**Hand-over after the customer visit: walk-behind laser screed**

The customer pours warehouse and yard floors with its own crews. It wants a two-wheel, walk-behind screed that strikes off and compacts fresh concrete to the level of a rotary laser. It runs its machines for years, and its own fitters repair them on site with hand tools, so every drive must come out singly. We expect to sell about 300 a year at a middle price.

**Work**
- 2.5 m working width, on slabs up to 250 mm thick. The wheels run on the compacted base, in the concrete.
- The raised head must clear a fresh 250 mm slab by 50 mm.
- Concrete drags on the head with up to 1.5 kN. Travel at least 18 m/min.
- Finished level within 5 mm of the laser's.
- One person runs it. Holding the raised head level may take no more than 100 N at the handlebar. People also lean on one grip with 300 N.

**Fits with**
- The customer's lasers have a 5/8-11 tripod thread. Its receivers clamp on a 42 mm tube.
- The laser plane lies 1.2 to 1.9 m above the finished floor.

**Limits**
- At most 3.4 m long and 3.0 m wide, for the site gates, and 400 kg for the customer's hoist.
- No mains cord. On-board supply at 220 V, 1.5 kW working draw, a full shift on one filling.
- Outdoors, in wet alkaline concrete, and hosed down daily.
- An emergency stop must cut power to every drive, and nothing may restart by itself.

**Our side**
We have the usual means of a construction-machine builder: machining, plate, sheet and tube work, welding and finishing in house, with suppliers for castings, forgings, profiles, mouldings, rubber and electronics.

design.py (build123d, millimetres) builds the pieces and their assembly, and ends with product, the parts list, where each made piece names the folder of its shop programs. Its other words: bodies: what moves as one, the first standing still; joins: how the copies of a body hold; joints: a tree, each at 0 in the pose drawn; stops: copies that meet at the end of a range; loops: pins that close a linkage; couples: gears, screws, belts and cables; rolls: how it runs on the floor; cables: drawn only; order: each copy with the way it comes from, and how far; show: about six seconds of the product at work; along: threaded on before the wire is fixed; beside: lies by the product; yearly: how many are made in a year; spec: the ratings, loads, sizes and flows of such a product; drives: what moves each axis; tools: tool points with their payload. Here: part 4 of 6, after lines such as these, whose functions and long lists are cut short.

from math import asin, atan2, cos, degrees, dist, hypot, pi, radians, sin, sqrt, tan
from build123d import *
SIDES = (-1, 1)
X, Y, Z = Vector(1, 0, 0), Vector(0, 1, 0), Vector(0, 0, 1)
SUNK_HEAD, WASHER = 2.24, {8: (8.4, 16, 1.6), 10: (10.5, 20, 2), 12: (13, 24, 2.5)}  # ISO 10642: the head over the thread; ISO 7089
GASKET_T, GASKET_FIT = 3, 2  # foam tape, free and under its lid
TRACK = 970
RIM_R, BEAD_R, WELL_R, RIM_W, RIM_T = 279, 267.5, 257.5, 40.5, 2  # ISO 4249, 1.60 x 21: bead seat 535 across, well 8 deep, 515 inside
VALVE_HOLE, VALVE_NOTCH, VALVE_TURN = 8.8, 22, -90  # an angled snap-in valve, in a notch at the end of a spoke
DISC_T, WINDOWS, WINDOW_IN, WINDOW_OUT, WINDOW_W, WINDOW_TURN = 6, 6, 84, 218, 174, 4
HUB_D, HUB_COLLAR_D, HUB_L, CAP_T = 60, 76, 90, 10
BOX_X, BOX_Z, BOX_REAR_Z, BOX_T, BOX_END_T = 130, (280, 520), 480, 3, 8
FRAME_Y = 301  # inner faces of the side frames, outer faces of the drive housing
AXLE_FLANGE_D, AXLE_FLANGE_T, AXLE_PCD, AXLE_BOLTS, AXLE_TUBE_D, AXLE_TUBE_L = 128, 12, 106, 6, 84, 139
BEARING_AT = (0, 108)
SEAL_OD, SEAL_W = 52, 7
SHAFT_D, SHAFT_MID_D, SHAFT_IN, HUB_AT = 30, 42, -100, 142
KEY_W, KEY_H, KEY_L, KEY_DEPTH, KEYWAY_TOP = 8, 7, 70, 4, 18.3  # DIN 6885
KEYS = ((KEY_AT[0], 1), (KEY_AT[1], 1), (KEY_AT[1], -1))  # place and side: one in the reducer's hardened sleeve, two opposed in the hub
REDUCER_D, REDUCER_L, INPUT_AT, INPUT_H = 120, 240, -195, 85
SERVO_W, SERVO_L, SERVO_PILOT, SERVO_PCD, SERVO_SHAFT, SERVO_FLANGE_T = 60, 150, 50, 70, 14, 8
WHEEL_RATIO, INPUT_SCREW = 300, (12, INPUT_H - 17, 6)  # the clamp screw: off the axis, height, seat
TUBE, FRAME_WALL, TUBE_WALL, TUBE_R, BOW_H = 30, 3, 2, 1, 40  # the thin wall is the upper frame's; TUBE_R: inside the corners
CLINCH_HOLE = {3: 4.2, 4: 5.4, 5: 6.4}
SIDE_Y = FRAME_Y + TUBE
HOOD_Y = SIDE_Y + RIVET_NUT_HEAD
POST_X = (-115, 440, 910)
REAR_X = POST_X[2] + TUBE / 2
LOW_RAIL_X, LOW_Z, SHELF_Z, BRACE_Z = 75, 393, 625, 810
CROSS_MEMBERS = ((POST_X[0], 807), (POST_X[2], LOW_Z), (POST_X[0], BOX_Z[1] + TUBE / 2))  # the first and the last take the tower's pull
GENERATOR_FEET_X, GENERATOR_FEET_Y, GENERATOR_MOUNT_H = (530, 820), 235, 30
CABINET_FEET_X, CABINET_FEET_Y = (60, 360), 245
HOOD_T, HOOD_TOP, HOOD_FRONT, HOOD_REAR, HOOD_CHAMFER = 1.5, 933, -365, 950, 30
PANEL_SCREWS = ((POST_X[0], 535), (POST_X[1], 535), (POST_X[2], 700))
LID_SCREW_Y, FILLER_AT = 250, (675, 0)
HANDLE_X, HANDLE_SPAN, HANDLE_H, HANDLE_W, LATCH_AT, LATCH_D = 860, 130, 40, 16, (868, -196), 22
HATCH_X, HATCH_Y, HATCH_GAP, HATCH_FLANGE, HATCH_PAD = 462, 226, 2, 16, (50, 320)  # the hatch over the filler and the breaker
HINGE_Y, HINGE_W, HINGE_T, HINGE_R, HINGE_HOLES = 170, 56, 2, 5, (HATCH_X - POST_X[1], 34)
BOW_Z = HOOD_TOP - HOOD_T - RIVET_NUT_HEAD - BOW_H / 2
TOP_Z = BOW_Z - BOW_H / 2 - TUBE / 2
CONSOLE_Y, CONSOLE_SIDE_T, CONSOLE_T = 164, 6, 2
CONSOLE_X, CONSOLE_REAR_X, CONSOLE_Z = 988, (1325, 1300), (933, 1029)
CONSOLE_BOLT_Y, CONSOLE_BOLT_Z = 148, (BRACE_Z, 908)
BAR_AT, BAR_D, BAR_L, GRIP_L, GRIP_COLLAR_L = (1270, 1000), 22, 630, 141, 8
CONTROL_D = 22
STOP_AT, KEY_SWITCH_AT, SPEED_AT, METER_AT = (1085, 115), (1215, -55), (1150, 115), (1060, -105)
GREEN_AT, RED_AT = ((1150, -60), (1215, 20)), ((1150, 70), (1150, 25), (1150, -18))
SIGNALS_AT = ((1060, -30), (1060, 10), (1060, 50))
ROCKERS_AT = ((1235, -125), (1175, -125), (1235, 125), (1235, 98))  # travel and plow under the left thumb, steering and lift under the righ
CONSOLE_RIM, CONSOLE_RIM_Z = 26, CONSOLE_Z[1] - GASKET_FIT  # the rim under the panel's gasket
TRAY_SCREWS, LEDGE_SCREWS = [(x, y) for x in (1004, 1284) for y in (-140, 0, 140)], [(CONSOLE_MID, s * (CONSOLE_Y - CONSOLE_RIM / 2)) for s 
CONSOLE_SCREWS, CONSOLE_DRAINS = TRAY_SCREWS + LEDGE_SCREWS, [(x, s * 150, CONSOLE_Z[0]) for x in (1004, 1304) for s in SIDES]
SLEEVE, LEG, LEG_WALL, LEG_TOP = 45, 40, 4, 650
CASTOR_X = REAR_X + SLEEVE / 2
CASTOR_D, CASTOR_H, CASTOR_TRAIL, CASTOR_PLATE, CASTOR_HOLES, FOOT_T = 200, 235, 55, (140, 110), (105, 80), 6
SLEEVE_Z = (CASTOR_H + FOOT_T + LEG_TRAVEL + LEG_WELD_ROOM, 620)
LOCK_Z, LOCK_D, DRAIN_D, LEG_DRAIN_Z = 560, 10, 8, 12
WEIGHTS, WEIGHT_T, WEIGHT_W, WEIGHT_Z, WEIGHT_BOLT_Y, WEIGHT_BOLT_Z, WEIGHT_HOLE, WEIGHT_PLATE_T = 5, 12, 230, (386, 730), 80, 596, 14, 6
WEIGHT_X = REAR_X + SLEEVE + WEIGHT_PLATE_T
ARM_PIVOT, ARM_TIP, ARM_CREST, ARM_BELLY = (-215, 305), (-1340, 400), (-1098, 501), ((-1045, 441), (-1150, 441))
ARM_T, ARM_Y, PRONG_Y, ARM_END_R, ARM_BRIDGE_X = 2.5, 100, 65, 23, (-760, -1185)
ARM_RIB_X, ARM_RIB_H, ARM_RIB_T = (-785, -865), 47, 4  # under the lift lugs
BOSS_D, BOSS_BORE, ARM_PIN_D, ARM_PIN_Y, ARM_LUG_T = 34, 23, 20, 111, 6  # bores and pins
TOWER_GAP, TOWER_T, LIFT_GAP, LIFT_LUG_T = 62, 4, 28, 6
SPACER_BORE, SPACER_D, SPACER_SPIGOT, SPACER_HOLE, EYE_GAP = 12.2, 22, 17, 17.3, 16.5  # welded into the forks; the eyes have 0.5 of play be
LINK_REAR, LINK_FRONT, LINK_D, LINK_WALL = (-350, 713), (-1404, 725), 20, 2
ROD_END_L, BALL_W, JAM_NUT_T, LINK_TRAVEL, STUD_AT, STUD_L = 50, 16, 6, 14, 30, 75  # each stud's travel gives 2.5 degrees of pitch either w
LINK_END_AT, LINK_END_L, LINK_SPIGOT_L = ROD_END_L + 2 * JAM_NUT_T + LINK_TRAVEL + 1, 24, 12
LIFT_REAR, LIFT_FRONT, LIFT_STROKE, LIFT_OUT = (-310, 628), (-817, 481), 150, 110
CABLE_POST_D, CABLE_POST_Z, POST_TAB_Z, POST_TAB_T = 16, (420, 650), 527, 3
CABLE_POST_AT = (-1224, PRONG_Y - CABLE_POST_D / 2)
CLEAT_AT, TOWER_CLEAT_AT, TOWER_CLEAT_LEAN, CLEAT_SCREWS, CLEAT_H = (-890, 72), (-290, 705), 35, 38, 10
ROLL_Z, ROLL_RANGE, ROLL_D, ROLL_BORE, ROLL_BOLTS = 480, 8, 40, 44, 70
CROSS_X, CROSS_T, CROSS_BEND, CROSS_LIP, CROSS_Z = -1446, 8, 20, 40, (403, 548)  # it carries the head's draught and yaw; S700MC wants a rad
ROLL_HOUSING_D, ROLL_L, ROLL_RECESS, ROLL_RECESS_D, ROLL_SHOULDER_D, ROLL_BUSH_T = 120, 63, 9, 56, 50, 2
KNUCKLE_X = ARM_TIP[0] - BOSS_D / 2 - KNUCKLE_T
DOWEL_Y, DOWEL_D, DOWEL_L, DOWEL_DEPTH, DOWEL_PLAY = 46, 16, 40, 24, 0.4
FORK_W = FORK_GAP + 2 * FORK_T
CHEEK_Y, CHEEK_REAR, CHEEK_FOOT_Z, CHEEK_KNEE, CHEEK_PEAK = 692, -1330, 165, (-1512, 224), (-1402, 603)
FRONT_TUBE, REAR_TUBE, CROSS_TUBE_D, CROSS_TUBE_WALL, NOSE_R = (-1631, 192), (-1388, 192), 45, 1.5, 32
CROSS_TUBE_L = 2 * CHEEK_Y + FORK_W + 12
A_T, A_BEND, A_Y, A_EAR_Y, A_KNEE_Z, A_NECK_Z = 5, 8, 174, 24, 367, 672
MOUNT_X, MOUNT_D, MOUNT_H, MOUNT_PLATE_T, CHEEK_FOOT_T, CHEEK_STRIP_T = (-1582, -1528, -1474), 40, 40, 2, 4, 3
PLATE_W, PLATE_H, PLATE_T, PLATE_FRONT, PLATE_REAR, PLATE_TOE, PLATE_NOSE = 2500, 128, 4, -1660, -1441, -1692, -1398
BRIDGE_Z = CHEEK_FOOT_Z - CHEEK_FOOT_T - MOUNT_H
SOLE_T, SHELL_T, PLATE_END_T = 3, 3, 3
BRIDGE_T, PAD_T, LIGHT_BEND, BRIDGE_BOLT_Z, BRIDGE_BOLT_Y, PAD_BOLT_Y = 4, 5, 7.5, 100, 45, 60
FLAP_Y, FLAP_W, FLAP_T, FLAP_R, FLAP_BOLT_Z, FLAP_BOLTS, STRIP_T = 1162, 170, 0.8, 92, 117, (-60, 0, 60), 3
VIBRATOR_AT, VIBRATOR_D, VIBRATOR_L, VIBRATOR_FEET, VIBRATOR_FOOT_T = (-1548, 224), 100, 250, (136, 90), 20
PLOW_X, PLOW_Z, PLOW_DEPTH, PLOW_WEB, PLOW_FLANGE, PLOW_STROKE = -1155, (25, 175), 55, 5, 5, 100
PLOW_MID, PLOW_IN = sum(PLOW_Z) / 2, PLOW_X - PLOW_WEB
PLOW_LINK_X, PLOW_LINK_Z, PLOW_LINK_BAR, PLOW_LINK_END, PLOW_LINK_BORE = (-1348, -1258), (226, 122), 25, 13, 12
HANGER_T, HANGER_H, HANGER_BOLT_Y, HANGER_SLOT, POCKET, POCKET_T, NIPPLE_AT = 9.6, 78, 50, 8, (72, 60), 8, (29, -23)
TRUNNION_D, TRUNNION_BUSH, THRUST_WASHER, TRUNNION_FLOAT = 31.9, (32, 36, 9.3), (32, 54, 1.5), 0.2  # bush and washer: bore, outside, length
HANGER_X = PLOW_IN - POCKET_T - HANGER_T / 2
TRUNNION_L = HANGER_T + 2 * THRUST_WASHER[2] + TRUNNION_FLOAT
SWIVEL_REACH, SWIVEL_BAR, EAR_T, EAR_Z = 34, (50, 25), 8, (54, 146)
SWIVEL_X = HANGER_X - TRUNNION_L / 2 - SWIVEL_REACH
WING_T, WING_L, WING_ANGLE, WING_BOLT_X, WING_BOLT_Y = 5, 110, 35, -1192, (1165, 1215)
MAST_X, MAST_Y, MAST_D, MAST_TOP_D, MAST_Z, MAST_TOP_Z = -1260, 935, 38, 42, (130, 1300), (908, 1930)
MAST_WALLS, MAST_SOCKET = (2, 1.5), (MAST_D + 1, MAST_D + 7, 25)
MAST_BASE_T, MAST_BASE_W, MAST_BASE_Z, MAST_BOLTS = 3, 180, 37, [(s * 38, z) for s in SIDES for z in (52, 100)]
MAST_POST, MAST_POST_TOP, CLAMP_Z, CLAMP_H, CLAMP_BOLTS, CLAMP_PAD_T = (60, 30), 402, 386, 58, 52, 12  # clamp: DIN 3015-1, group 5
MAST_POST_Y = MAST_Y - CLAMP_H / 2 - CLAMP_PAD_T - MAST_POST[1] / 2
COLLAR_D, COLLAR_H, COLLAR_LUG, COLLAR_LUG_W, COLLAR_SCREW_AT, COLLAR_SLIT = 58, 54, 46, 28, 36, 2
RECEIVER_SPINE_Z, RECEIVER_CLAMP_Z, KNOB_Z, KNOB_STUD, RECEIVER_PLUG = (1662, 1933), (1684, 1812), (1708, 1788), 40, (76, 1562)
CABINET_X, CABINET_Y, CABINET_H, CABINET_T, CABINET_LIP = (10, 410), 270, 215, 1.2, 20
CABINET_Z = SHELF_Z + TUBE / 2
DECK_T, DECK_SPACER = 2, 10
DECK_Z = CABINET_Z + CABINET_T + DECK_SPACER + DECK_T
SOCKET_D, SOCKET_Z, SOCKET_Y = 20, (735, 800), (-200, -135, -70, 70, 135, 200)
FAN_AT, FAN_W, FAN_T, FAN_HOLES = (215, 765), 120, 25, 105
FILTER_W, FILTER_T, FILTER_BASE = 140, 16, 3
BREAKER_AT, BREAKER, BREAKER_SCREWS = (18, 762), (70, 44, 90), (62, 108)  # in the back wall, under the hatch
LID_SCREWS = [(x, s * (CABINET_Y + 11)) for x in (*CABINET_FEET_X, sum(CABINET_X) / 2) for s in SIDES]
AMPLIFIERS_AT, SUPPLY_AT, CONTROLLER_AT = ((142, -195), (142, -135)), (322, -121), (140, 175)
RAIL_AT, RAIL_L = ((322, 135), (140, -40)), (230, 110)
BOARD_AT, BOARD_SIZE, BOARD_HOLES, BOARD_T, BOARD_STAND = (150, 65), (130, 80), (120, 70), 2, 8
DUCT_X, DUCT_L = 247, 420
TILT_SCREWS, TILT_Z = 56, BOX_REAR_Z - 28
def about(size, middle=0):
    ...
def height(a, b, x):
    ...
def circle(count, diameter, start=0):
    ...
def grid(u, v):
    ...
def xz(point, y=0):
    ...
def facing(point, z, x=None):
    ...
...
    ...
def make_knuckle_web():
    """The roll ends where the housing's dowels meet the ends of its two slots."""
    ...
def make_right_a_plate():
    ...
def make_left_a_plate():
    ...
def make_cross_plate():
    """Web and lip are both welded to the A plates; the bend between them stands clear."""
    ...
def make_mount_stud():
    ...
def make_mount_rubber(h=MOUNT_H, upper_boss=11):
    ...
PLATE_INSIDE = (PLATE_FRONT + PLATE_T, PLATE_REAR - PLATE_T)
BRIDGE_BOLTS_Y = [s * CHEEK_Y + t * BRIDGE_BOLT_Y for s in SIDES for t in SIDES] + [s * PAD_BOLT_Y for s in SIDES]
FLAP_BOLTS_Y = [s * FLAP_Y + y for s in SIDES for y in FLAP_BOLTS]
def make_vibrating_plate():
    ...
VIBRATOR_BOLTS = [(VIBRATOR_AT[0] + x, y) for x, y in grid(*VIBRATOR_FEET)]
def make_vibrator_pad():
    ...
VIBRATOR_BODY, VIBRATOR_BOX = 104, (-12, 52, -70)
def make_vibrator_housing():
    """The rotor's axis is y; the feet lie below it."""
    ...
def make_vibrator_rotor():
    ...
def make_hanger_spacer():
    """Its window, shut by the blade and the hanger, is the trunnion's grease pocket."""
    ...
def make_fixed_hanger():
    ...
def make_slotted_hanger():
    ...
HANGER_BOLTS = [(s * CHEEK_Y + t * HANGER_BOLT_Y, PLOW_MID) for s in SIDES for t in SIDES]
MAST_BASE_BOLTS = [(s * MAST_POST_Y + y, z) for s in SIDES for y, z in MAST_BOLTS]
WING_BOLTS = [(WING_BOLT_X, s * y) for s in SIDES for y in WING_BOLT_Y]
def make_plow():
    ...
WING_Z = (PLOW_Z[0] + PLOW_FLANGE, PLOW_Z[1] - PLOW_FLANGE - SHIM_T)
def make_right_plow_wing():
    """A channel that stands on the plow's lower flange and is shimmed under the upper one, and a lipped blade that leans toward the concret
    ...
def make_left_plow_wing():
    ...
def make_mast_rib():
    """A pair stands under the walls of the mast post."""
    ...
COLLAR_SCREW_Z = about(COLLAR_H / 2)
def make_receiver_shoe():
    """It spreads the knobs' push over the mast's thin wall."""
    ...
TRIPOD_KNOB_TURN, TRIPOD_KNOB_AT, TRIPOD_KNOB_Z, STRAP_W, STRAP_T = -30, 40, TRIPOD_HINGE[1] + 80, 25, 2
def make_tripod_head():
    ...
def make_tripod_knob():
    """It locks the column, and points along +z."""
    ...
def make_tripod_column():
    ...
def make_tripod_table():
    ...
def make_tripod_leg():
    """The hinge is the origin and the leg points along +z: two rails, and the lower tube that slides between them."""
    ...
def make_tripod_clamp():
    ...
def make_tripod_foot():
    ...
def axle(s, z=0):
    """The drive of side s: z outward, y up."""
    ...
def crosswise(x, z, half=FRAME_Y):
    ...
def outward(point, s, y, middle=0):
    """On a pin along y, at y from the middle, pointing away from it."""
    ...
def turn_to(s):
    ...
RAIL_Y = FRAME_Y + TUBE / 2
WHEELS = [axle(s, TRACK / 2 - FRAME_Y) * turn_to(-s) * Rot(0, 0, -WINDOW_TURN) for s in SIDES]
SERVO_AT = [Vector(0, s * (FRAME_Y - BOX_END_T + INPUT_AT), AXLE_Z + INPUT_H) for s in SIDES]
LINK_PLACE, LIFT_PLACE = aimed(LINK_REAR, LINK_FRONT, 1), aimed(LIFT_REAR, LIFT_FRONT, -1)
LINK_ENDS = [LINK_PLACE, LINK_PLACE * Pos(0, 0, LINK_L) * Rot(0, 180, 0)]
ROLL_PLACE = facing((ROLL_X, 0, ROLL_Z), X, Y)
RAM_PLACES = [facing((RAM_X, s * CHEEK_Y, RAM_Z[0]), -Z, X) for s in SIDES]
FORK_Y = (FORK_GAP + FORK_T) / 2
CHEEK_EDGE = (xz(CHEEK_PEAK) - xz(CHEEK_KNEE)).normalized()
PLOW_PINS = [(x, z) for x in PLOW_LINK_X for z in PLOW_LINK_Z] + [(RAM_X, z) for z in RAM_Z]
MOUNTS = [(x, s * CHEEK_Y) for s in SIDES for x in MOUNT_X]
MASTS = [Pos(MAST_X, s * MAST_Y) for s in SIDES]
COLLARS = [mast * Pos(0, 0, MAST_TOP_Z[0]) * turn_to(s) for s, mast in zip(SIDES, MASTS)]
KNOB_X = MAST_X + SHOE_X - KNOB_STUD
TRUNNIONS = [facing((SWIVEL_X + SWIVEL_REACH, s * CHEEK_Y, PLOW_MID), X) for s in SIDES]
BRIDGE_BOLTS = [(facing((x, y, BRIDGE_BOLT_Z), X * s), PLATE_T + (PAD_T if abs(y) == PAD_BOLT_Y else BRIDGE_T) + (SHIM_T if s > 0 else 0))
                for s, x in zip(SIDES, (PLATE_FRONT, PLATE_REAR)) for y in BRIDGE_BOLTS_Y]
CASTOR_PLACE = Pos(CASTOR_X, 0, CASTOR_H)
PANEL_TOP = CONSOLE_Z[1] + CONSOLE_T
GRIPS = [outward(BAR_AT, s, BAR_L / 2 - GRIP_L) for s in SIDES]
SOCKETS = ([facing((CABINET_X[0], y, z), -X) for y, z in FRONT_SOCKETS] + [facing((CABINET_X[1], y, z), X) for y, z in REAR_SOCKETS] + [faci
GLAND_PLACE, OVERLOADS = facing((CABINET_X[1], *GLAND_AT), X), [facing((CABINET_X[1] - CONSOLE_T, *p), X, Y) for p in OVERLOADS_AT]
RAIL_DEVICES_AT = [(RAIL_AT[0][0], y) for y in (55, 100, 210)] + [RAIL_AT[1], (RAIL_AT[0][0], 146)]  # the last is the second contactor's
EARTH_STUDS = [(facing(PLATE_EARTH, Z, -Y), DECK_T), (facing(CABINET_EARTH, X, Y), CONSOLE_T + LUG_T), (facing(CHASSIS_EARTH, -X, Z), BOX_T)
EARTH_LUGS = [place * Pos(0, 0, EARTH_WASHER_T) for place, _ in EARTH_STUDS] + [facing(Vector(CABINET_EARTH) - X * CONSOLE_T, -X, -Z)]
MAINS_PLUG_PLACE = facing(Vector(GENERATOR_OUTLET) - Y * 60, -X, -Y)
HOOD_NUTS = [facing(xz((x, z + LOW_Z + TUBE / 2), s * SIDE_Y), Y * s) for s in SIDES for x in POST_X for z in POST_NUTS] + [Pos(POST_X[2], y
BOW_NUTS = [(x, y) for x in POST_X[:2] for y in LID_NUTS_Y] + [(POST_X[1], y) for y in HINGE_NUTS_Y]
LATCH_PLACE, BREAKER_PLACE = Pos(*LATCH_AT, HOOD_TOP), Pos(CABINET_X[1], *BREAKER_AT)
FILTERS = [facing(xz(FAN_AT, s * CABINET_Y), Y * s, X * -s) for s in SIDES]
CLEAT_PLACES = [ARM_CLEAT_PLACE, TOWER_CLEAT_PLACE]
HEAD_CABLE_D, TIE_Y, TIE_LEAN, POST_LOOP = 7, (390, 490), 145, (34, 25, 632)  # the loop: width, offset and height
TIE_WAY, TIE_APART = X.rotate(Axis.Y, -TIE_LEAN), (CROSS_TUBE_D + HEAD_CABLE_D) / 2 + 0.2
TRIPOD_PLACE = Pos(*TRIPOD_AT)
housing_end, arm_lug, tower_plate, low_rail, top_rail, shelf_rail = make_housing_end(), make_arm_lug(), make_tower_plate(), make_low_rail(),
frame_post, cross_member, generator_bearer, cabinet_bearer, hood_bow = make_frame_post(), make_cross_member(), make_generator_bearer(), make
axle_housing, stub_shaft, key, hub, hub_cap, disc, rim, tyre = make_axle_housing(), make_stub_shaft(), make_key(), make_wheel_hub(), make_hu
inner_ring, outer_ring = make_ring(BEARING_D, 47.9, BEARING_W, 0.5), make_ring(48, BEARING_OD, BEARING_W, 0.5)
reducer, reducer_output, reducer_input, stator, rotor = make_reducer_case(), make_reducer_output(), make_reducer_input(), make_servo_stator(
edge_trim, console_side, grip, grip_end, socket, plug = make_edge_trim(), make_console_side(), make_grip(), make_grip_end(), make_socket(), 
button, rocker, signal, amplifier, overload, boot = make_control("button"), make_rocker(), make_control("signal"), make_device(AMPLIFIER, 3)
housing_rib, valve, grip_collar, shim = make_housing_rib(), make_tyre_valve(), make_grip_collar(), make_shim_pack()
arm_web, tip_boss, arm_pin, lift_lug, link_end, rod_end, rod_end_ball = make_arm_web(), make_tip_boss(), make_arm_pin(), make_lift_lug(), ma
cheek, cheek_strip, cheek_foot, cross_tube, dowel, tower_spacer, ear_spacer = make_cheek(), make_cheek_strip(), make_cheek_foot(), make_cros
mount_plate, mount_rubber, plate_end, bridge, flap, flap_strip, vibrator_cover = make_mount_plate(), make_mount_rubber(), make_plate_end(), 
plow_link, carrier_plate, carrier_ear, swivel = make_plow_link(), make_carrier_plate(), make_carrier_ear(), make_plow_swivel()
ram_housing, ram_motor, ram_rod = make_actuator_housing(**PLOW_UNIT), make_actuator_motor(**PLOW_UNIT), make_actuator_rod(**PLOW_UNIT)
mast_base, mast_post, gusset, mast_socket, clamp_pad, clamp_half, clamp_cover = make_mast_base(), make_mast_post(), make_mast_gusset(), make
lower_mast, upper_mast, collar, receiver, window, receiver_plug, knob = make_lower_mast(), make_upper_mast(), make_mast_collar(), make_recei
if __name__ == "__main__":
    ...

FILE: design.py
    mast_cap = make_tube_plug(MAST_TOP_D, MAST_TOP_D - 2 * MAST_WALLS[1])
    tripod_leg, tripod_clamp, tripod_foot = make_tripod_leg(), make_tripod_clamp(), make_tripod_foot()
    seal, bore_clip, pin_clip, tube_plug = make_shaft_seal(), make_bore_circlip(AXLE_CLIP_GROOVE[0]), make_shaft_circlip(ARM_PIN_GROOVE[0], 4, 2.6, 3.6), make_tube_plug(CROSS_TUBE_D, CROSS_TUBE_D - 2 * CROSS_TUBE_WALL)
    arm_bush, roll_bush, link_bush = make_flanged_bush(ARM_PIN_D, BOSS_BORE, 21.5, 30, BUSH_FLANGE_T), make_flanged_bush(ROLL_D, ROLL_BORE, 26, 53, ROLL_BUSH_T, 3), make_flanged_bush(10.05, PLOW_LINK_BORE, 9, 18, 1)
    generator_rubber, mount_stud, deck_spacer, standoff = make_mount_rubber(GENERATOR_MOUNT_H, 5), make_mount_stud(), make_ring(6.4, 12, DECK_SPACER), make_ring(3, CLINCH_HOLE[3], DECK_T + BOARD_STAND)
    toothed_washer, earth_lug, rivet_nut, bow_nut, contactor = make_toothed_washer(), make_earth_lug(), make_rivet_nut(FRAME_WALL), make_rivet_nut(TUBE_WALL), make_rail_device(CONTACTOR)
    trim_weight, fixed_leaf, moving_leaf, ledge, louvre, filter_mat = make_trim_weight(), make_hinge_leaf(-1), make_hinge_leaf(1), make_console_ledge(), make_filter_louvre(), make_filter_mat()
    trunnion_bush, thrust_washer, hanger_spacer, nipple, shoe = make_trunnion_bush(), make_ring(*THRUST_WASHER), make_hanger_spacer(), make_grease_nipple(), make_receiver_shoe()
    washer, sunk = {d: make_ring(*size) for d, size in WASHER.items()}, {size: make_sunk_screw(*size) for size in ((6, 16), (6, 20), (12, 35))}
    arm_rib, mast_rib, cleat, link_stud, trunnion, tube_tie = make_arm_rib(), make_mast_rib(), make_cable_cleat(), make_link_stud(), make_trunnion_sleeve(), make_cable_tie(CROSS_TUBE_D, HEAD_CABLE_D + 0.4, TIE_APART)
    nut, clinch = {d: make_lock_nut(d) for d in (5, 6, 8, 10, 12)}, {d: make_clinch_nut(d) for d in (4, 5)}
    jam_nut, control_nut, socket_nut = make_thin_nut(12, 18, JAM_NUT_T), make_thin_nut(CONTROL_D, 27, 4), make_thin_nut(SOCKET_D, 23, 3)

    cap = {size: make_cap_screw(*size) for size in ((3, 6), (4, 16), (5, 16), (6, 12), (6, 25), (8, 12), (8, 16), (8, 20), (8, 35), (10, 20), (10, 25))}
    dome = {size: make_button_screw(*size) for size in ((4, 8), (4, 10), (5, 12), (5, 16), (6, 20), (8, 20))}
    bolt = {size: make_hex_bolt(*size) for size in ((6, 20), (6, 70), (8, 12), (8, 25), (8, 40), (10, 25), (12, 65), (12, 90))}
    plow_pin, swivel_pin = make_shoulder_screw(10, FORK_W, 8), make_shoulder_screw(12, EAR_Z[1] - EAR_Z[0] + EAR_T, 10)

    assembly = Compound(children=[
        Location() * make_housing_tray(),  # Housing tray-1
        *[Pos(0, s * (FRAME_Y - BOX_END_T / 2)) * housing_end for s in SIDES],  # Housing end
        *[Pos(0, s * (ARM_PIN_Y - ARM_LUG_T / 2)) * arm_lug for s in SIDES],  # Arm lug
        *[Pos(0, s * (ARM_PIN_Y - ARM_LUG_T / 2)) * housing_rib for s in SIDES],  # Housing rib
        *[Pos(0, s * (TOWER_GAP + TOWER_T) / 2) * tower_plate for s in SIDES],  # Tower plate
        *[facing((LOW_RAIL_X, s * RAIL_Y, LOW_Z), X, Y) * low_rail for s in SIDES],  # Low rail
        *[facing((POST_X[0] - TUBE / 2, s * RAIL_Y, TOP_Z), X, Y) * top_rail for s in SIDES],  # Top rail
        *[facing((POST_X[0] + TUBE / 2, s * RAIL_Y, SHELF_Z), X, Y) * shelf_rail for s in SIDES],  # Shelf rail
        *[Pos(x, s * RAIL_Y, LOW_Z + TUBE / 2) * turn_to(s) * frame_post for s in SIDES for x in POST_X],  # Frame post
        *[crosswise(x, z) * cross_member for x, z in CROSS_MEMBERS],  # Cross member
        *[crosswise(x, LOW_Z) * generator_bearer for x in GENERATOR_FEET_X],  # Generator bearer
        *[crosswise(x, SHELF_Z) * cabinet_bearer for x in CABINET_FEET_X],  # Cabinet bearer
        facing((POST_X[2], -FRAME_Y, BRACE_Z), Y, Z) * make_console_brace(),  # Console brace-1
        crosswise(POST_X[0], BOW_Z, SIDE_Y) * hood_bow,  # Hood bow-1
        crosswise(POST_X[1], BOW_Z, SIDE_Y) * make_hinge_bow(),  # Hinge bow-1
        crosswise(POST_X[2], BOW_Z, SIDE_Y) * make_rear_bow(),  # Rear bow-1
        Pos(POST_X[2], 0, LOW_Z + TUBE / 2) * make_castor_post(),  # Castor post-1
        Pos(CASTOR_X, 0, SLEEVE_Z[0]) * make_castor_sleeve(),  # Castor sleeve-1
        *[place * rivet_nut for place in HOOD_NUTS],  # Rivet nut
        *[Pos(*p, BOW_Z + BOW_H / 2) * bow_nut for p in BOW_NUTS],  # Bow rivet nut
        Pos(WEIGHT_X, 0) * make_weight_plate(),  # Weight plate-1
        *[Pos(WEIGHT_X + k * WEIGHT_T, 0) * trim_weight for k in range(WEIGHTS)],  # Trim weight
        *[facing((WEIGHT_X - WEIGHT_PLATE_T, y, z), -X) * bolt[12, 90] for _, y, z in WEIGHT_BOLTS],  # Weight bolt
        *[facing((WEIGHT_X + WEIGHTS * WEIGHT_T, y, z), X) * washer[12] for _, y, z in WEIGHT_BOLTS],  # Weight washer
        *[facing((WEIGHT_X + WEIGHTS * WEIGHT_T + WASHER[12][2], y, z), X) * nut[12] for _, y, z in WEIGHT_BOLTS],  # Weight nut

        *[axle(s) * axle_housing for s in SIDES],  # Axle housing
        *[axle(s) * stub_shaft for s in SIDES],  # Stub shaft
        *[axle(s, z) * inner_ring for s in SIDES for z in BEARING_AT],  # Wheel bearing inner ring
        *[axle(s, z) * outer_ring for s in SIDES for z in BEARING_AT],  # Wheel bearing outer ring
        *[axle(s, AXLE_CLIP_AT + 0.15) * bore_clip for s in SIDES],  # Bearing circlip
        *[axle(s, SEAL_AT + SEAL_W) * Rot(180, 0, 0) * seal for s in SIDES],  # Shaft seal
        *[axle(s, z) * turn_to(t) * Pos(0, SHAFT_D / 2 - KEY_DEPTH) * key for s in SIDES for z, t in KEYS],  # Key
        *[axle(s, AXLE_FLANGE_T) * Pos(*p) * cap[8, 35] for s in SIDES for p in circle(AXLE_BOLTS, AXLE_PCD)],  # Axle screw
        *[axle(s, -BOX_END_T) * reducer for s in SIDES],  # Reducer case
        *[axle(s, -BOX_END_T) * reducer_output for s in SIDES],  # Reducer output
        *[axle(s, -BOX_END_T) * reducer_input for s in SIDES],  # Reducer input
        *[axle(s, INPUT_AT - BOX_END_T) * Pos(*INPUT_SCREW) * cap[4, 16] for s in SIDES],  # Input clamp screw
        *[Pos(p) * stator for p in SERVO_AT],  # Servo stator
        *[Pos(p) * rotor for p in SERVO_AT],  # Servo rotor
        *[Pos(p) * Pos(*q, SERVO_FLANGE_T) * cap[5, 16] for p in SERVO_AT for q in circle(4, SERVO_PCD, 45)],  # Servo screw
        *[axle(s, HUB_AT) * hub for s in SIDES],  # Wheel hub
        *[place * Pos(0, 0, -DISC_T / 2) * disc for place in WHEELS],  # Wheel disc
        *[place * Rot(0, 0, VALVE_TURN) * rim for place in WHEELS],  # Rim
        *[place * Rot(0, 0, VALVE_TURN) * facing((WELL_R + RIM_T, 0, 0), -X, Z) * valve for place in WHEELS],  # Tyre valve
        *[axle(s, TRACK / 2 - FRAME_Y) * tyre for s in SIDES],  # Tyre
        *[axle(s, HUB_AT + HUB_L) * hub_cap for s in SIDES],  # Hub cap
        *[axle(s, HUB_AT + HUB_L + CAP_SEAT) * cap[10, 20] for s in SIDES],  # Hub screw with thread lock
        facing((BOX_X - BOX_T, 0, TILT_Z), -X, Z) * make_tilt_sensor(),  # Tilt sensor-1
        *[facing((BOX_X, y, TILT_Z), X) * dome[5, 12] for y in about(TILT_SCREWS)],  # Sensor screw

        Pos(CASTOR_X, 0, LEG_Z) * make_castor_leg(),  # Castor leg-1
        CASTOR_PLACE * make_castor_foot(),  # Castor foot-1
        CASTOR_PLACE * make_castor_plate(),  # Castor plate-1
        CASTOR_PLACE * make_castor_fork(),  # Castor fork-1
        CASTOR_PLACE * facing(xz(CASTOR_AXLE), Y) * make_castor_wheel(),  # Castor wheel-1
        *[CASTOR_PLACE * Pos(*p, FOOT_T) * bolt[10, 25] for p in grid(*CASTOR_HOLES)],  # Castor bolt
        *[CASTOR_PLACE * facing((*p, -4), -Z) * nut[10] for p in grid(*CASTOR_HOLES)],  # Castor nut
        facing((CASTOR_X, LEG / 2, LEG_STOP_Z), Y) * cap[8, 16],  # Leg stop screw-1
        facing((CASTOR_X, LEG / 2 - LEG_WALL, LEG_STOP_Z), -Y) * nut[8],  # Leg stop nut-1
        facing((CASTOR_X, -SLEEVE / 2, LOCK_Z), -Y, Z) * make_lock_pin(),  # Castor lock pin-1

        Location() * make_generator_cradle(),  # Generator cradle-1
        Location() * make_engine(),  # Generator engine-1
        facing(xz(CRANK, -180), -Y) * make_recoil_starter(),  # Recoil starter-1
        facing(xz(CRANK, -30), Y) * make_alternator(),  # Alternator-1
        Location() * make_silencer(),  # Silencer-1
        Location() * make_heat_shield(),  # Heat shield-1
        Pos(EXHAUST_AT) * make_tail_pipe(),  # Tail pipe-1
        Pos(EXHAUST_AT) * make_tail_pipe_flange(),  # Tail pipe flange-1
        *[Pos(EXHAUST_AT) * facing((x, EXHAUST_FLANGE_T, 0), Y) * cap[6, 12] for x in about(EXHAUST_SCREWS)],  # Tail pipe screw
        Location() * make_fuel_tank(),  # Fuel tank-1
        Pos(*FILLER_AT, TANK_TOP + NECK_H) * make_fuel_cap(),  # Fuel cap-1
        Pos(*FILLER_AT, TANK_TOP) * make_spill_tray(),  # Spill tray-1
        Location() * make_generator_panel(),  # Generator panel-1
        *[Pos(*p, GENERATOR_Z) * mount_plate for p in GENERATOR_FEET],  # Generator mount plate
        *[Pos(*p, GENERATOR_Z) * generator_rubber for p in GENERATOR_FEET],  # Generator mount rubber
        *[facing((*p, GENERATOR_FOOT_Z), -Z) * mount_stud for p in GENERATOR_FEET],  # Generator mount stud
        MAINS_PLUG_PLACE * make_mains_plug(),  # Mains plug-1
        *[facing((*p, GENERATOR_Z - FRAME_WALL), -Z) * cap[8, 12] for p in GENERATOR_FEET],  # Generator bolt with thread lock

        Location() * make_cabinet_shell(),  # Cabinet shell-1
        Pos(CABINET_X[0], 0) * make_bulkhead(),  # Bulkhead-1
        Pos(CABINET_X[1] - CONSOLE_T, 0) * make_cabinet_back(),  # Cabinet back-1
        Pos(0, 0, CABINET_TOP + GASKET_FIT) * make_cabinet_lid(),  # Cabinet lid-1
        Pos(0, 0, CABINET_TOP + GASKET_FIT) * make_gasket((CABINET_X[0] - 4, CABINET_X[1] + 4), about(2 * (CABINET_Y + CABINET_LIP)), (12, 25), LID_SCREWS),  # Cabinet gasket-1
        *[Pos(*p, CABINET_TOP + GASKET_FIT + CABINET_T) * dome[4, 8] for p in LID_SCREWS],  # Cabinet lid screw
        *[facing((*p, CABINET_TOP - CABINET_T), -Z) * clinch[4] for p in LID_SCREWS],  # Cabinet lid nut
        Pos(0, 0, DECK_Z) * make_mounting_plate(),  # Mounting plate-1
        *[Pos(*p, CABINET_Z + CABINET_T) * deck_spacer for p in CABINET_BOLTS],  # Plate spacer
        *[facing((*p, CABINET_Z - TUBE_WALL), -Z) * cap[6, 25] for p in CABINET_BOLTS],  # Cabinet bolt
        *[Pos(*p, DECK_Z) * nut[6] for p in CABINET_BOLTS],  # Cabinet nut
        *[Pos(*p, DECK_Z) * amplifier for p in AMPLIFIERS_AT],  # Servo amplifier
        Pos(*SUPPLY_AT, DECK_Z) * make_device(SUPPLY, 2),  # Power supply-1
        Pos(*CONTROLLER_AT, DECK_Z) * make_device(CONTROLLER, 3),  # Levelling controller-1
        Pos(DUCT_X, 0, DECK_Z) * make_wiring_duct(),  # Wiring duct-1
        *[Pos(*p, DECK_Z + DEVICE_FOOT_T) * dome[4, 8] for p in DEVICE_SCREWS],  # Device screw
        *[facing((*p, DECK_Z - DECK_T), -Z) * clinch[4] for p in DEVICE_SCREWS],  # Device nut
        Pos(*RAIL_AT[0], DECK_Z) * make_din_rail(RAIL_L[0]),  # Long DIN rail-1
        Pos(*RAIL_AT[1], DECK_Z) * make_din_rail(RAIL_L[1]),  # Short DIN rail-1
        *[Pos(*p, DECK_Z + 1) * dome[4, 8] for p in RAIL_SCREWS],  # Rail screw
        *[facing((*p, DECK_Z - DECK_T), -Z) * clinch[4] for p in RAIL_SCREWS],  # Rail nut
        *[place * facing((0, 0, -t), -Z) * dome[5, 12] for place, t in EARTH_STUDS],  # Earth screw
        *[place * toothed_washer for place, _ in EARTH_STUDS],  # Earth lock washer
        *[place * earth_lug for place in EARTH_LUGS],  # Earth lug
        *[place * Pos(0, 0, EARTH_WASHER_T + LUG_T) * nut[5] for place, _ in EARTH_STUDS],  # Earth nut
        BREAKER_PLACE * make_breaker(),  # Earth-leakage breaker-1
        BREAKER_PLACE * make_breaker_flap(),  # Breaker flap-1
        *[BREAKER_PLACE * facing((FILTER_BASE, *p), X) * dome[4, 10] for p in grid(*BREAKER_SCREWS)],  # Breaker screw
        *[BREAKER_PLACE * facing((-CONSOLE_T, *p), -X) * clinch[4] for p in grid(*BREAKER_SCREWS)],  # Breaker nut
        Pos(*RAIL_DEVICES_AT[0], DECK_Z) * make_rail_device(SAFETY_RELAY),  # Safety relay-1
        *[Pos(*RAIL_DEVICES_AT[k], DECK_Z) * contactor for k in (1, 4)],  # Contactor
        Pos(*RAIL_DEVICES_AT[2], DECK_Z) * make_rail_device(TERMINALS),  # Terminal strip-1
        Pos(*RAIL_DEVICES_AT[3], DECK_Z) * make_rail_device(PLC),  # PLC-1
        *[Pos(*p, DECK_Z - DECK_T) * standoff for p in BOARD_SCREWS],  # Board standoff
        Pos(*BOARD_AT, DECK_Z + BOARD_STAND) * make_relay_board(),  # Relay board-1
        *[Pos(*p, DECK_Z + BOARD_STAND + BOARD_T) * cap[3, 6] for p in BOARD_SCREWS],  # Board screw
        facing(xz(FAN_AT, CABINET_Y - CABINET_T), -Y, X) * make_fan(),  # Cabinet fan-1
        *[place * louvre for place in FILTERS],  # Filter louvre
        *[place * filter_mat for place in FILTERS],  # Filter mat
        *[place * Pos(*p, FILTER_BASE) * dome[4, 10] for place in FILTERS for p in grid(FAN_HOLES, FAN_HOLES)],  # Fan screw
        *[FILTERS[0] * facing((*p, -CABINET_T), -Z) * clinch[4] for p in grid(FAN_HOLES, FAN_HOLES)],  # Filter nut
        *[place * socket for place in SOCKETS],  # Socket
        *[place * plug for place in SOCKETS],  # Plug
        *[place * Pos(0, 0, -CONSOLE_T - 3) * socket_nut for place in SOCKETS],  # Socket nut
        GLAND_PLACE * make_cord_gland(),  # Cord gland-1
        GLAND_PLACE * Pos(0, 0, -CONSOLE_T - 3) * socket_nut,  # Gland nut-1
        *[place * overload for place in OVERLOADS[:2]],  # Actuator breaker
        OVERLOADS[2] * overload,  # Vibrator breaker-1
        OVERLOADS[3] * overload,  # Control breaker-1
        *[place * Pos(0, 0, CONSOLE_T) * boot for place in OVERLOADS],  # Breaker cap nut

        Location() * make_hood_lid(),  # Hood lid-1
        Location() * make_left_panel(),  # Left panel-1
        Location() * make_right_panel(),  # Right panel-1
        *[Pos(0, s * (HOOD_Y + HOOD_T / 2)) * edge_trim for s in SIDES],  # Edge trim
        *[outward(p, s, HOOD_Y + HOOD_T) * dome[5, 12] for s in SIDES for p in PANEL_SCREWS],  # Panel screw
        *[Pos(x, s * LID_SCREW_Y, HOOD_TOP) * dome[5, 12] for x in POST_X for s in SIDES],  # Lid screw
        Location() * make_hatch(),  # Hatch-1
        Pos(POST_X[2], 0, BOW_Z + BOW_H / 2) * make_hatch_pad(),  # Hatch pad-1
        *[Pos(HATCH_X, s * HINGE_Y, HOOD_TOP) * fixed_leaf for s in SIDES],  # Hinge fixed leaf
        *[Pos(HATCH_X, s * HINGE_Y, HOOD_TOP) * moving_leaf for s in SIDES],  # Hinge moving leaf
        *[Pos(POST_X[1], y, HOOD_TOP + HINGE_T) * dome[5, 16] for y in HINGE_NUTS_Y],  # Hinge screw
        *[Pos(*p, HOOD_TOP + HINGE_T) * dome[5, 12] for p in HATCH_HINGE_SCREWS],  # Hatch screw
        *[facing((*p, HOOD_TOP - HOOD_T), -Z) * nut[5] for p in HATCH_HINGE_SCREWS],  # Hatch nut
        Pos(HANDLE_X, 0, HOOD_TOP) * make_lid_handle(),  # Lid handle-1
        *[facing((HANDLE_X, y, HOOD_TOP - HOOD_T), -Z) * dome[5, 12] for y in about(HANDLE_SPAN)],  # Handle screw
        LATCH_PLACE * make_latch_housing(),  # Latch housing-1
        LATCH_PLACE * Pos(0, 0, -HOOD_T - 4) * control_nut,  # Latch nut-1
        LATCH_PLACE * make_latch_knob(),  # Latch knob-1
        LATCH_PLACE * Pos(0, 0, -LATCH_GRIP) * make_latch_tongue(),  # Latch tongue-1
        LATCH_PLACE * facing((0, 0, -LATCH_GRIP - LATCH_TONGUE_T), -Z) * dome[5, 12],  # Latch screw-1
        Pos(LAMP_AT) * make_lamp_body(),  # Lamp body-1
        Pos(LAMP_AT) * make_lamp_lens(),  # Lamp lens-1
        facing(LAMP_CABLE_AT, SLOPE_OUT) * make_grommet(8, 5, HOOD_T),  # Lamp grommet-1
        facing(LAMP_AT - SLOPE_OUT * HOOD_T, -SLOPE_OUT) * cap[8, 12],  # Lamp screw-1

        *[Pos(0, s * (CONSOLE_Y + CONSOLE_SIDE_T / 2)) * console_side for s in SIDES],  # Console side
        Pos(REAR_X, 0) * make_console_back(),  # Console back-1
        Location() * make_console_tray(),  # Console tray-1
        *[Pos(*p, CONSOLE_RIM_Z) * ledge for p in LEDGE_SCREWS],  # Console ledge
        facing(xz(BAR_AT, -BAR_L / 2), Y) * make_handlebar(),  # Handlebar-1
        *[place * grip_collar for place in GRIPS],  # Grip collar
        *[place * grip for place in GRIPS],  # Grip
        *[place * grip_end for place in GRIPS],  # Grip end
        *[facing((REAR_X - FRAME_WALL, s * CONSOLE_BOLT_Y, z), -X) * cap[8, 20] for z in CONSOLE_BOLT_Z for s in SIDES],  # Console bolt
        *[facing((REAR_X + CONSOLE_SIDE_T, s * CONSOLE_BOLT_Y, z), X) * nut[8] for z in CONSOLE_BOLT_Z for s in SIDES],  # Console nut
        Pos(0, 0, CONSOLE_Z[1]) * make_console_panel(),  # Console panel-1
        Pos(0, 0, CONSOLE_Z[1]) * make_gasket((CONSOLE_X, CONSOLE_REAR_X[1]), about(2 * CONSOLE_Y), (25, 25), CONSOLE_SCREWS),  # Console gasket-1
        *[Pos(*p, PANEL_TOP) * dome[4, 10] for p in CONSOLE_SCREWS],  # Console screw
        *[facing((*p, CONSOLE_RIM_Z - CONSOLE_T), -Z) * clinch[4] for p in CONSOLE_SCREWS],  # Console panel nut
        Pos(*STOP_AT, PANEL_TOP) * make_control("stop"),  # Emergency stop-1
        Pos(*KEY_SWITCH_AT, PANEL_TOP) * make_control("switch"),  # Key switch-1
        Pos(*SPEED_AT, PANEL_TOP) * make_control("knob"),  # Speed knob-1
        Pos(*METER_AT, PANEL_TOP) * make_control("meter"),  # Hour meter-1
        *[Pos(*p, PANEL_TOP) * button for p in GREEN_AT],  # Green button
        *[Pos(*p, PANEL_TOP) * button for p in RED_AT],  # Red button
        *[Pos(*p, PANEL_TOP) * rocker for p in ROCKERS_AT],  # Rocker switch
        *[Pos(*p, PANEL_TOP) * signal for p in SIGNALS_AT],  # Signal lamp
        *[Pos(*p, CONSOLE_Z[1] - 4) * control_nut for p in CONTROLS_AT],  # Control nut

        *[Pos(0, s * y) * arm_web for s in SIDES for y in (ARM_Y - ARM_T / 2, PRONG_Y + ARM_T / 2)],  # Arm web
        Location() * make_arm_top_skin(),  # Arm top skin-1
        Location() * make_arm_bottom_skin(),  # Arm bottom skin-1
        facing(xz(ARM_PIVOT, -PIVOT_TUBE_L / 2), Y) * make_pivot_tube(),  # Pivot tube-1
        *[outward(ARM_TIP, s, ARM_PIN_Y - TIP_BOSS_L) * tip_boss for s in SIDES],  # Tip boss
        *[facing((x, 0, height(*ARM_TOP[:2], x)), ARM_UP, Y) * arm_rib for x in ARM_RIB_X],  # Arm rib
        *[Pos(0, s * (LIFT_GAP + LIFT_LUG_T) / 2) * lift_lug for s in SIDES],  # Lift lug
        Pos(*CABLE_POST_AT, CABLE_POST_Z[0]) * make_cable_post(),  # Cable post-1
        Pos(*CABLE_POST_AT, POST_TAB_Z) * make_post_tab(),  # Post tab-1
        facing((*CABLE_POST_AT, POST_LOOP[2]), Z, Y) * make_cable_tie(CABLE_POST_D, *POST_LOOP[:2]),  # Post tie-1
        *[place * cleat for place in CLEAT_PLACES],  # Cable cleat
        *[place * Pos(u, 0, CLEAT_H) * cap[5, 16] for place in CLEAT_PLACES for u in about(CLEAT_SCREWS)],  # Cleat screw
        *[ARM_CLEAT_PLACE * facing((u, 0, -ARM_T), -Z) * clinch[5] for u in about(CLEAT_SCREWS)],  # Cleat nut
        *[outward(p, s, length / 2) * arm_bush for p, length in ((ARM_PIVOT, PIVOT_TUBE_L), (ARM_TIP, KNUCKLE_TUBE_L)) for s in SIDES],  # Arm bush
        *[facing(xz(p), Y) * arm_pin for p in (ARM_PIVOT, ARM_TIP)],  # Arm pin
        *[outward(p, s, ARM_PIN_GROOVE[1]) * pin_clip for p in (ARM_PIVOT, ARM_TIP) for s in SIDES],  # Pin circlip
        LIFT_PLACE * make_actuator_housing(**LIFT_UNIT),  # Lift actuator housing-1
        LIFT_PLACE * make_actuator_motor(**LIFT_UNIT),  # Lift actuator motor-1
        LIFT_PLACE * make_actuator_rod(**LIFT_UNIT),  # Lift actuator rod-1
        outward(LIFT_REAR, -1, TOWER_GAP / 2 + TOWER_T) * make_shoulder_screw(12, TOWER_GAP + 2 * TOWER_T, 10),  # Lift rear pin-1
        outward(LIFT_FRONT, -1, LIFT_GAP / 2 + LIFT_LUG_T) * make_shoulder_screw(12, LIFT_GAP + 2 * LIFT_LUG_T, 10),  # Lift front pin-1
        *[outward(p, 1, y) * nut[10] for p, y in ((LIFT_REAR, TOWER_GAP / 2 + TOWER_T), (LIFT_FRONT, LIFT_GAP / 2 + LIFT_LUG_T))],  # Lift pin nut
        *[outward(p, s, EYE_GAP / 2) * tower_spacer for p in (LIFT_REAR, LINK_REAR) for s in SIDES],  # Tower spacer
        *[outward(LINK_FRONT, s, EYE_GAP / 2) * ear_spacer for s in SIDES],  # Ear spacer
        LINK_PLACE * Pos(0, 0, LINK_END_AT + LINK_END_L) * make_link_tube(),  # Top link tube-1

        LINK_ENDS[0] * Pos(0, 0, LINK_END_AT) * link_end,  # Rear link end-1
        LINK_ENDS[1] * Pos(0, 0, LINK_END_AT) * link_end,  # Front link end-1
        LINK_ENDS[0] * Pos(0, 0, STUD_AT + STUD_L) * link_stud,  # Rear link stud-1
        LINK_ENDS[1] * Pos(0, 0, STUD_AT + STUD_L) * link_stud,  # Front link stud-1
        *[LINK_ENDS[0] * Pos(0, 0, z) * jam_nut for z in (ROD_END_L, LINK_END_AT - JAM_NUT_T)],  # Rear jam nut
        *[LINK_ENDS[1] * Pos(0, 0, z) * jam_nut for z in (ROD_END_L, LINK_END_AT - JAM_NUT_T)],  # Front jam nut
        LINK_ENDS[0] * Rot(0, 180, 0) * rod_end,  # Rear rod end-1
        LINK_ENDS[1] * Rot(0, 180, 0) * rod_end,  # Front rod end-1
        LINK_ENDS[0] * rod_end_ball,  # Rear rod end ball-1
        LINK_ENDS[1] * rod_end_ball,  # Front rod end ball-1
        outward(LINK_REAR, -1, TOWER_GAP / 2 + TOWER_T) * bolt[12, 90],  # Link rear bolt-1
        outward(LINK_FRONT, -1, A_EAR_Y) * bolt[12, 65],  # Link front bolt-1
        *[outward(p, 1, y) * nut[12] for p, y in ((LINK_REAR, TOWER_GAP / 2 + TOWER_T), (LINK_FRONT, A_EAR_Y))],  # Link nut

        facing(xz(ARM_TIP, -KNUCKLE_TUBE_L / 2), Y) * make_knuckle_tube(),  # Knuckle tube-1
        Pos(KNUCKLE_X, 0) * make_knuckle_web(),  # Knuckle web-1
        ROLL_PLACE * make_roll_shaft(),  # Roll shaft-1
        ROLL_PLACE * make_roll_housing(),  # Roll housing-1
        *[ROLL_PLACE * place * roll_bush for place in (Pos(0, 0, ROLL_L), facing((0, 0, ROLL_RECESS), -Z))],  # Roll bush
        ROLL_PLACE * Pos(0, 0, ROLL_START - ROLL_CAP_T) * make_roll_thrust_cap(),  # Roll thrust cap-1
        *[ROLL_PLACE * facing((*p, ROLL_START - ROLL_CAP_T), -Z) * sunk[6, 16] for p in ROLL_CAP_SCREWS],  # Thrust cap screw with thread lock
        *[facing((CROSS_X, y, ROLL_Z + z), -X) * washer[10] for y, z in grid(ROLL_BOLTS, ROLL_BOLTS)],  # Roll washer
        *[facing((CROSS_X - 2, y, ROLL_Z + z), -X) * cap[10, 25] for y, z in grid(ROLL_BOLTS, ROLL_BOLTS)],  # Roll screw with thread lock
        *[ROLL_PLACE * Pos(s * DOWEL_Y, 0, ROLL_L - DOWEL_DEPTH) * dowel for s in SIDES],  # Roll stop dowel

        *[facing(xz(p, -CROSS_TUBE_L / 2), Y) * cross_tube for p in (FRONT_TUBE, REAR_TUBE)],  # Cross tube
        *[outward(p, s, CROSS_TUBE_L / 2) * tube_plug for s in SIDES for p in (FRONT_TUBE, REAR_TUBE)],  # Tube plug
        *[facing(xz(REAR_TUBE, s * y), Y, TIE_WAY) * tube_tie for s in SIDES for y in TIE_Y],  # Tube tie
        Location() * make_left_a_plate(),  # Left A plate-1
        Location() * make_right_a_plate(),  # Right A plate-1
        Location() * make_cross_plate(),  # Cross plate-1
        *[Pos(0, s * (CHEEK_Y + t * FORK_Y)) * cheek for s in SIDES for t in SIDES],  # Cheek
        *[facing(xz(CHEEK_KNEE, s * CHEEK_Y) + CHEEK_EDGE * 172, CHEEK_EDGE.cross(Y), CHEEK_EDGE) * cheek_strip for s in SIDES],  # Cheek strip
        *[Pos(0, s * CHEEK_Y, CHEEK_FOOT_Z) * cheek_foot for s in SIDES],  # Cheek foot
        *[Pos(*p, BRIDGE_Z) * mount_plate for p in MOUNTS],  # Mount lower plate
        *[Pos(*p, BRIDGE_Z) * mount_rubber for p in MOUNTS],  # Mount rubber
        *[facing((*p, BRIDGE_Z + MOUNT_H), -Z) * mount_plate for p in MOUNTS],  # Mount upper plate
        *[Pos(*p, CHEEK_FOOT_Z) * cap[8, 12] for p in MOUNTS],  # Mount top screw with thread lock
        *[facing((*p, BRIDGE_Z - BRIDGE_T), -Z) * bolt[8, 12] for p in MOUNTS],  # Mount bottom screw with thread lock

        Location() * make_vibrating_plate(),  # Vibrating plate-1
        *[Pos(0, s * (PLATE_W + PLATE_END_T) / 2) * plate_end for s in SIDES],  # Plate end
        *[Pos(0, s * CHEEK_Y) * bridge for s in SIDES],  # Mount bridge
        Location() * make_vibrator_pad(),  # Vibrator pad-1
        *[facing((PLATE_INSIDE[1], y, BRIDGE_BOLT_Z), -X, -Z) * shim for y in BRIDGE_BOLTS_Y],  # Bridge shim
        *[place * Pos(0, 0, WASHER[8][2]) * bolt[8, 25] for place, _ in BRIDGE_BOLTS],  # Bridge bolt
        *[place * washer[8] for place, _ in BRIDGE_BOLTS],  # Bridge bolt washer
        *[place * facing((0, 0, -t), -Z) * washer[8] for place, t in BRIDGE_BOLTS],  # Bridge nut washer
        *[place * facing((0, 0, -t - WASHER[8][2]), -Z) * nut[8] for place, t in BRIDGE_BOLTS],  # Bridge nut
        *[Pos(0, s * FLAP_Y) * flap for s in SIDES],  # End flap
        *[Pos(PLATE_FRONT - FLAP_T, s * FLAP_Y, FLAP_BOLT_Z) * flap_strip for s in SIDES],  # Flap strip
        *[facing((PLATE_FRONT - FLAP_T - STRIP_T, y, FLAP_BOLT_Z), -X) * bolt[6, 20] for y in FLAP_BOLTS_Y],  # Flap bolt
        *[facing((PLATE_INSIDE[0], y, FLAP_BOLT_Z), X) * nut[6] for y in FLAP_BOLTS_Y],  # Flap nut
        Pos(xz(VIBRATOR_AT)) * make_vibrator_housing(),  # Vibrator housing-1
        *[outward(VIBRATOR_AT, s, VIBRATOR_BODY / 2) * vibrator_cover for s in SIDES],  # Vibrator cover
        Pos(xz(VIBRATOR_AT)) * make_vibrator_rotor(),  # Vibrator rotor-1
        *[Pos(*p, z) * washer[8] for z in (BRIDGE_Z + VIBRATOR_FOOT_T, BRIDGE_Z - PAD_T - WASHER[8][2]) for p in VIBRATOR_BOLTS],  # Vibrator washer
        *[Pos(*p, BRIDGE_Z + VIBRATOR_FOOT_T + WASHER[8][2]) * bolt[8, 40] for p in VIBRATOR_BOLTS],  # Vibrator bolt
        *[facing((*p, BRIDGE_Z - PAD_T - WASHER[8][2]), -Z) * nut[8] for p in VIBRATOR_BOLTS],  # Vibrator nut

        *[Pos(PLOW_LINK_X[0], s * CHEEK_Y, z) * plow_link for s in SIDES for z in PLOW_LINK_Z],  # Plow link
        *[outward((x, z), t, PLOW_LINK_BAR / 2, s * CHEEK_Y) * link_bush for s in SIDES for z in PLOW_LINK_Z for t in SIDES for x in PLOW_LINK_X],  # Link bush
        *[outward(p, s, CHEEK_Y + FORK_W / 2) * plow_pin for s in SIDES for p in PLOW_PINS],  # Plow pin
        *[facing(xz(p, s * (CHEEK_Y - FORK_W / 2)), Y * -s) * nut[8] for s in SIDES for p in PLOW_PINS],  # Plow pin nut
        *[Pos(0, s * (CHEEK_Y + t * FORK_Y)) * carrier_plate for s in SIDES for t in SIDES],  # Carrier plate
        *[Pos(SWIVEL_X, s * CHEEK_Y, z) * carrier_ear for s in SIDES for z in EAR_Z],  # Carrier ear
        *[Pos(SWIVEL_X, s * CHEEK_Y) * swivel for s in SIDES],  # Plow swivel
        *[Pos(SWIVEL_X, s * CHEEK_Y, EAR_Z[1] + EAR_T / 2) * swivel_pin for s in SIDES],  # Swivel pin
        *[facing((SWIVEL_X, s * CHEEK_Y, EAR_Z[0] - EAR_T / 2), -Z) * nut[10] for s in SIDES],  # Swivel nut
        *[place * trunnion for place in TRUNNIONS],  # Trunnion sleeve
        *[place * Pos(0, 0, (TRUNNION_L - TRUNNION_BUSH[2]) / 2) * trunnion_bush for place in TRUNNIONS],  # Trunnion bush
        *[place * Pos(0, 0, z) * thrust_washer for place in TRUNNIONS for z in (0, TRUNNION_L - THRUST_WASHER[2])],  # Thrust washer
        *[place * Pos(0, 0, TRUNNION_END) * sunk[12, 35] for place in TRUNNIONS],  # Trunnion screw with thread lock
        *[place * ram_housing for place in RAM_PLACES],  # Plow actuator housing
        *[place * ram_motor for place in RAM_PLACES],  # Plow actuator motor
        *[place * ram_rod for place in RAM_PLACES],  # Plow actuator rod
        Location() * make_plow(),  # Plow-1
        Pos(HANGER_X, -CHEEK_Y, PLOW_MID) * make_fixed_hanger(),  # Fixed hanger-1
        Pos(HANGER_X, CHEEK_Y, PLOW_MID) * make_slotted_hanger(),  # Slotted hanger-1
        *[Pos(PLOW_IN, s * CHEEK_Y, PLOW_MID) * hanger_spacer for s in SIDES],  # Hanger spacer
        *[Pos(HANGER_X, s * CHEEK_Y, PLOW_MID) * facing((-HANGER_T / 2, *NIPPLE_AT), -X) * nipple for s in SIDES],  # Grease nipple
        *[facing((PLOW_X, y, z), X) * washer[10] for y, z in HANGER_BOLTS],  # Hanger washer
        *[facing((PLOW_X + WASHER[10][2], y, z), X) * bolt[10, 25] for y, z in HANGER_BOLTS],  # Hanger bolt with thread lock
        Location() * make_left_plow_wing(),  # Left plow wing-1
        Location() * make_right_plow_wing(),  # Right plow wing-1
        *[Pos(*p, WING_Z[1]) * shim for p in WING_BOLTS],  # Wing shim
        *[facing((*p, PLOW_Z[0]), -Z) * sunk[6, 20] for p in WING_BOLTS],  # Wing bottom screw
        *[Pos(*p, PLOW_Z[1]) * dome[6, 20] for p in WING_BOLTS],  # Wing screw
        *[facing((*p, z - t * WING_T), Z * -t) * nut[6] for t, z in zip(SIDES, WING_Z) for p in WING_BOLTS],  # Wing screw nut

        *[Pos(0, s * MAST_POST_Y) * mast_base for s in SIDES],  # Mast base
        *[facing((PLOW_X, y, z), X) * dome[8, 20] for y, z in MAST_BASE_BOLTS],  # Mast base screw
        *[facing((PLOW_IN - MAST_BASE_T, y, z), -X) * nut[8] for y, z in MAST_BASE_BOLTS],  # Mast base nut
        *[Pos(MAST_X, s * MAST_POST_Y, MAST_Z[0]) * mast_post for s in SIDES],  # Mast post
        *[Pos(0, y) * mast_rib for s in SIDES for y in about(MAST_POST[1] - MAST_BASE_T, s * MAST_POST_Y)],  # Mast rib
        *[Pos(MAST_X, s * (MAST_POST_Y - MAST_POST[1] / 2), MAST_Z[0]) * turn_to(-s) * gusset for s in SIDES],  # Mast gusset
        *[mast * Pos(0, 0, MAST_Z[0]) * mast_socket for mast in MASTS],  # Mast socket
        *[Pos(MAST_X, s * (MAST_Y - (CLAMP_H + CLAMP_PAD_T) / 2), CLAMP_Z) * clamp_pad for s in SIDES],  # Clamp pad
        *[Pos(MAST_X, s * MAST_Y, CLAMP_Z) * turn_to(s * t) * clamp_half for s in SIDES for t in SIDES],  # Tube clamp half
        *[Pos(MAST_X, s * (MAST_Y + CLAMP_H / 2), CLAMP_Z) * turn_to(s) * clamp_cover for s in SIDES],  # Tube clamp cover
        *[outward((x, CLAMP_Z), s, MAST_Y + CLAMP_H / 2 + 3) * bolt[6, 70] for s in SIDES for x in about(CLAMP_BOLTS, MAST_X)],  # Tube clamp bolt
        *[mast * Pos(0, 0, MAST_Z[0]) * lower_mast for mast in MASTS],  # Lower mast
        *[mast * Pos(0, 0, MAST_TOP_Z[0]) * upper_mast for mast in MASTS],  # Upper mast
        *[mast * Pos(0, 0, MAST_TOP_Z[1]) * mast_cap for mast in MASTS],  # Mast cap
        *[place * collar for place in COLLARS],  # Mast collar
        *[place * facing((COLLAR_SCREW_AT, -COLLAR_LUG_W / 2, z), -Y) * cap[6, 25] for place in COLLARS for z in COLLAR_SCREW_Z],  # Collar screw
        *[mast * receiver for mast in MASTS],  # Receiver frame
        *[mast * window for mast in MASTS],  # Receiver window
        *[mast * shoe for mast in MASTS],  # Receiver clamp shoe
        *[mast * Pos(xz(RECEIVER_PLUG)) * receiver_plug for mast in MASTS],  # Receiver plug
        *[facing((KNOB_X, s * MAST_Y, z), -X) * knob for s in SIDES for z in KNOB_Z],  # Receiver knob

        TRIPOD_PLACE * make_tripod_head(),  # Tripod head-1
        TRIPOD_PLACE * make_tripod_column(),  # Tripod column-1
        TRIPOD_PLACE * make_tripod_table(),  # Tripod table-1
        TRIPOD_PLACE * Rot(0, 0, TRIPOD_KNOB_TURN) * facing((TRIPOD_KNOB_AT, 0, TRIPOD_KNOB_Z), X) * make_tripod_knob(),  # Tripod knob-1
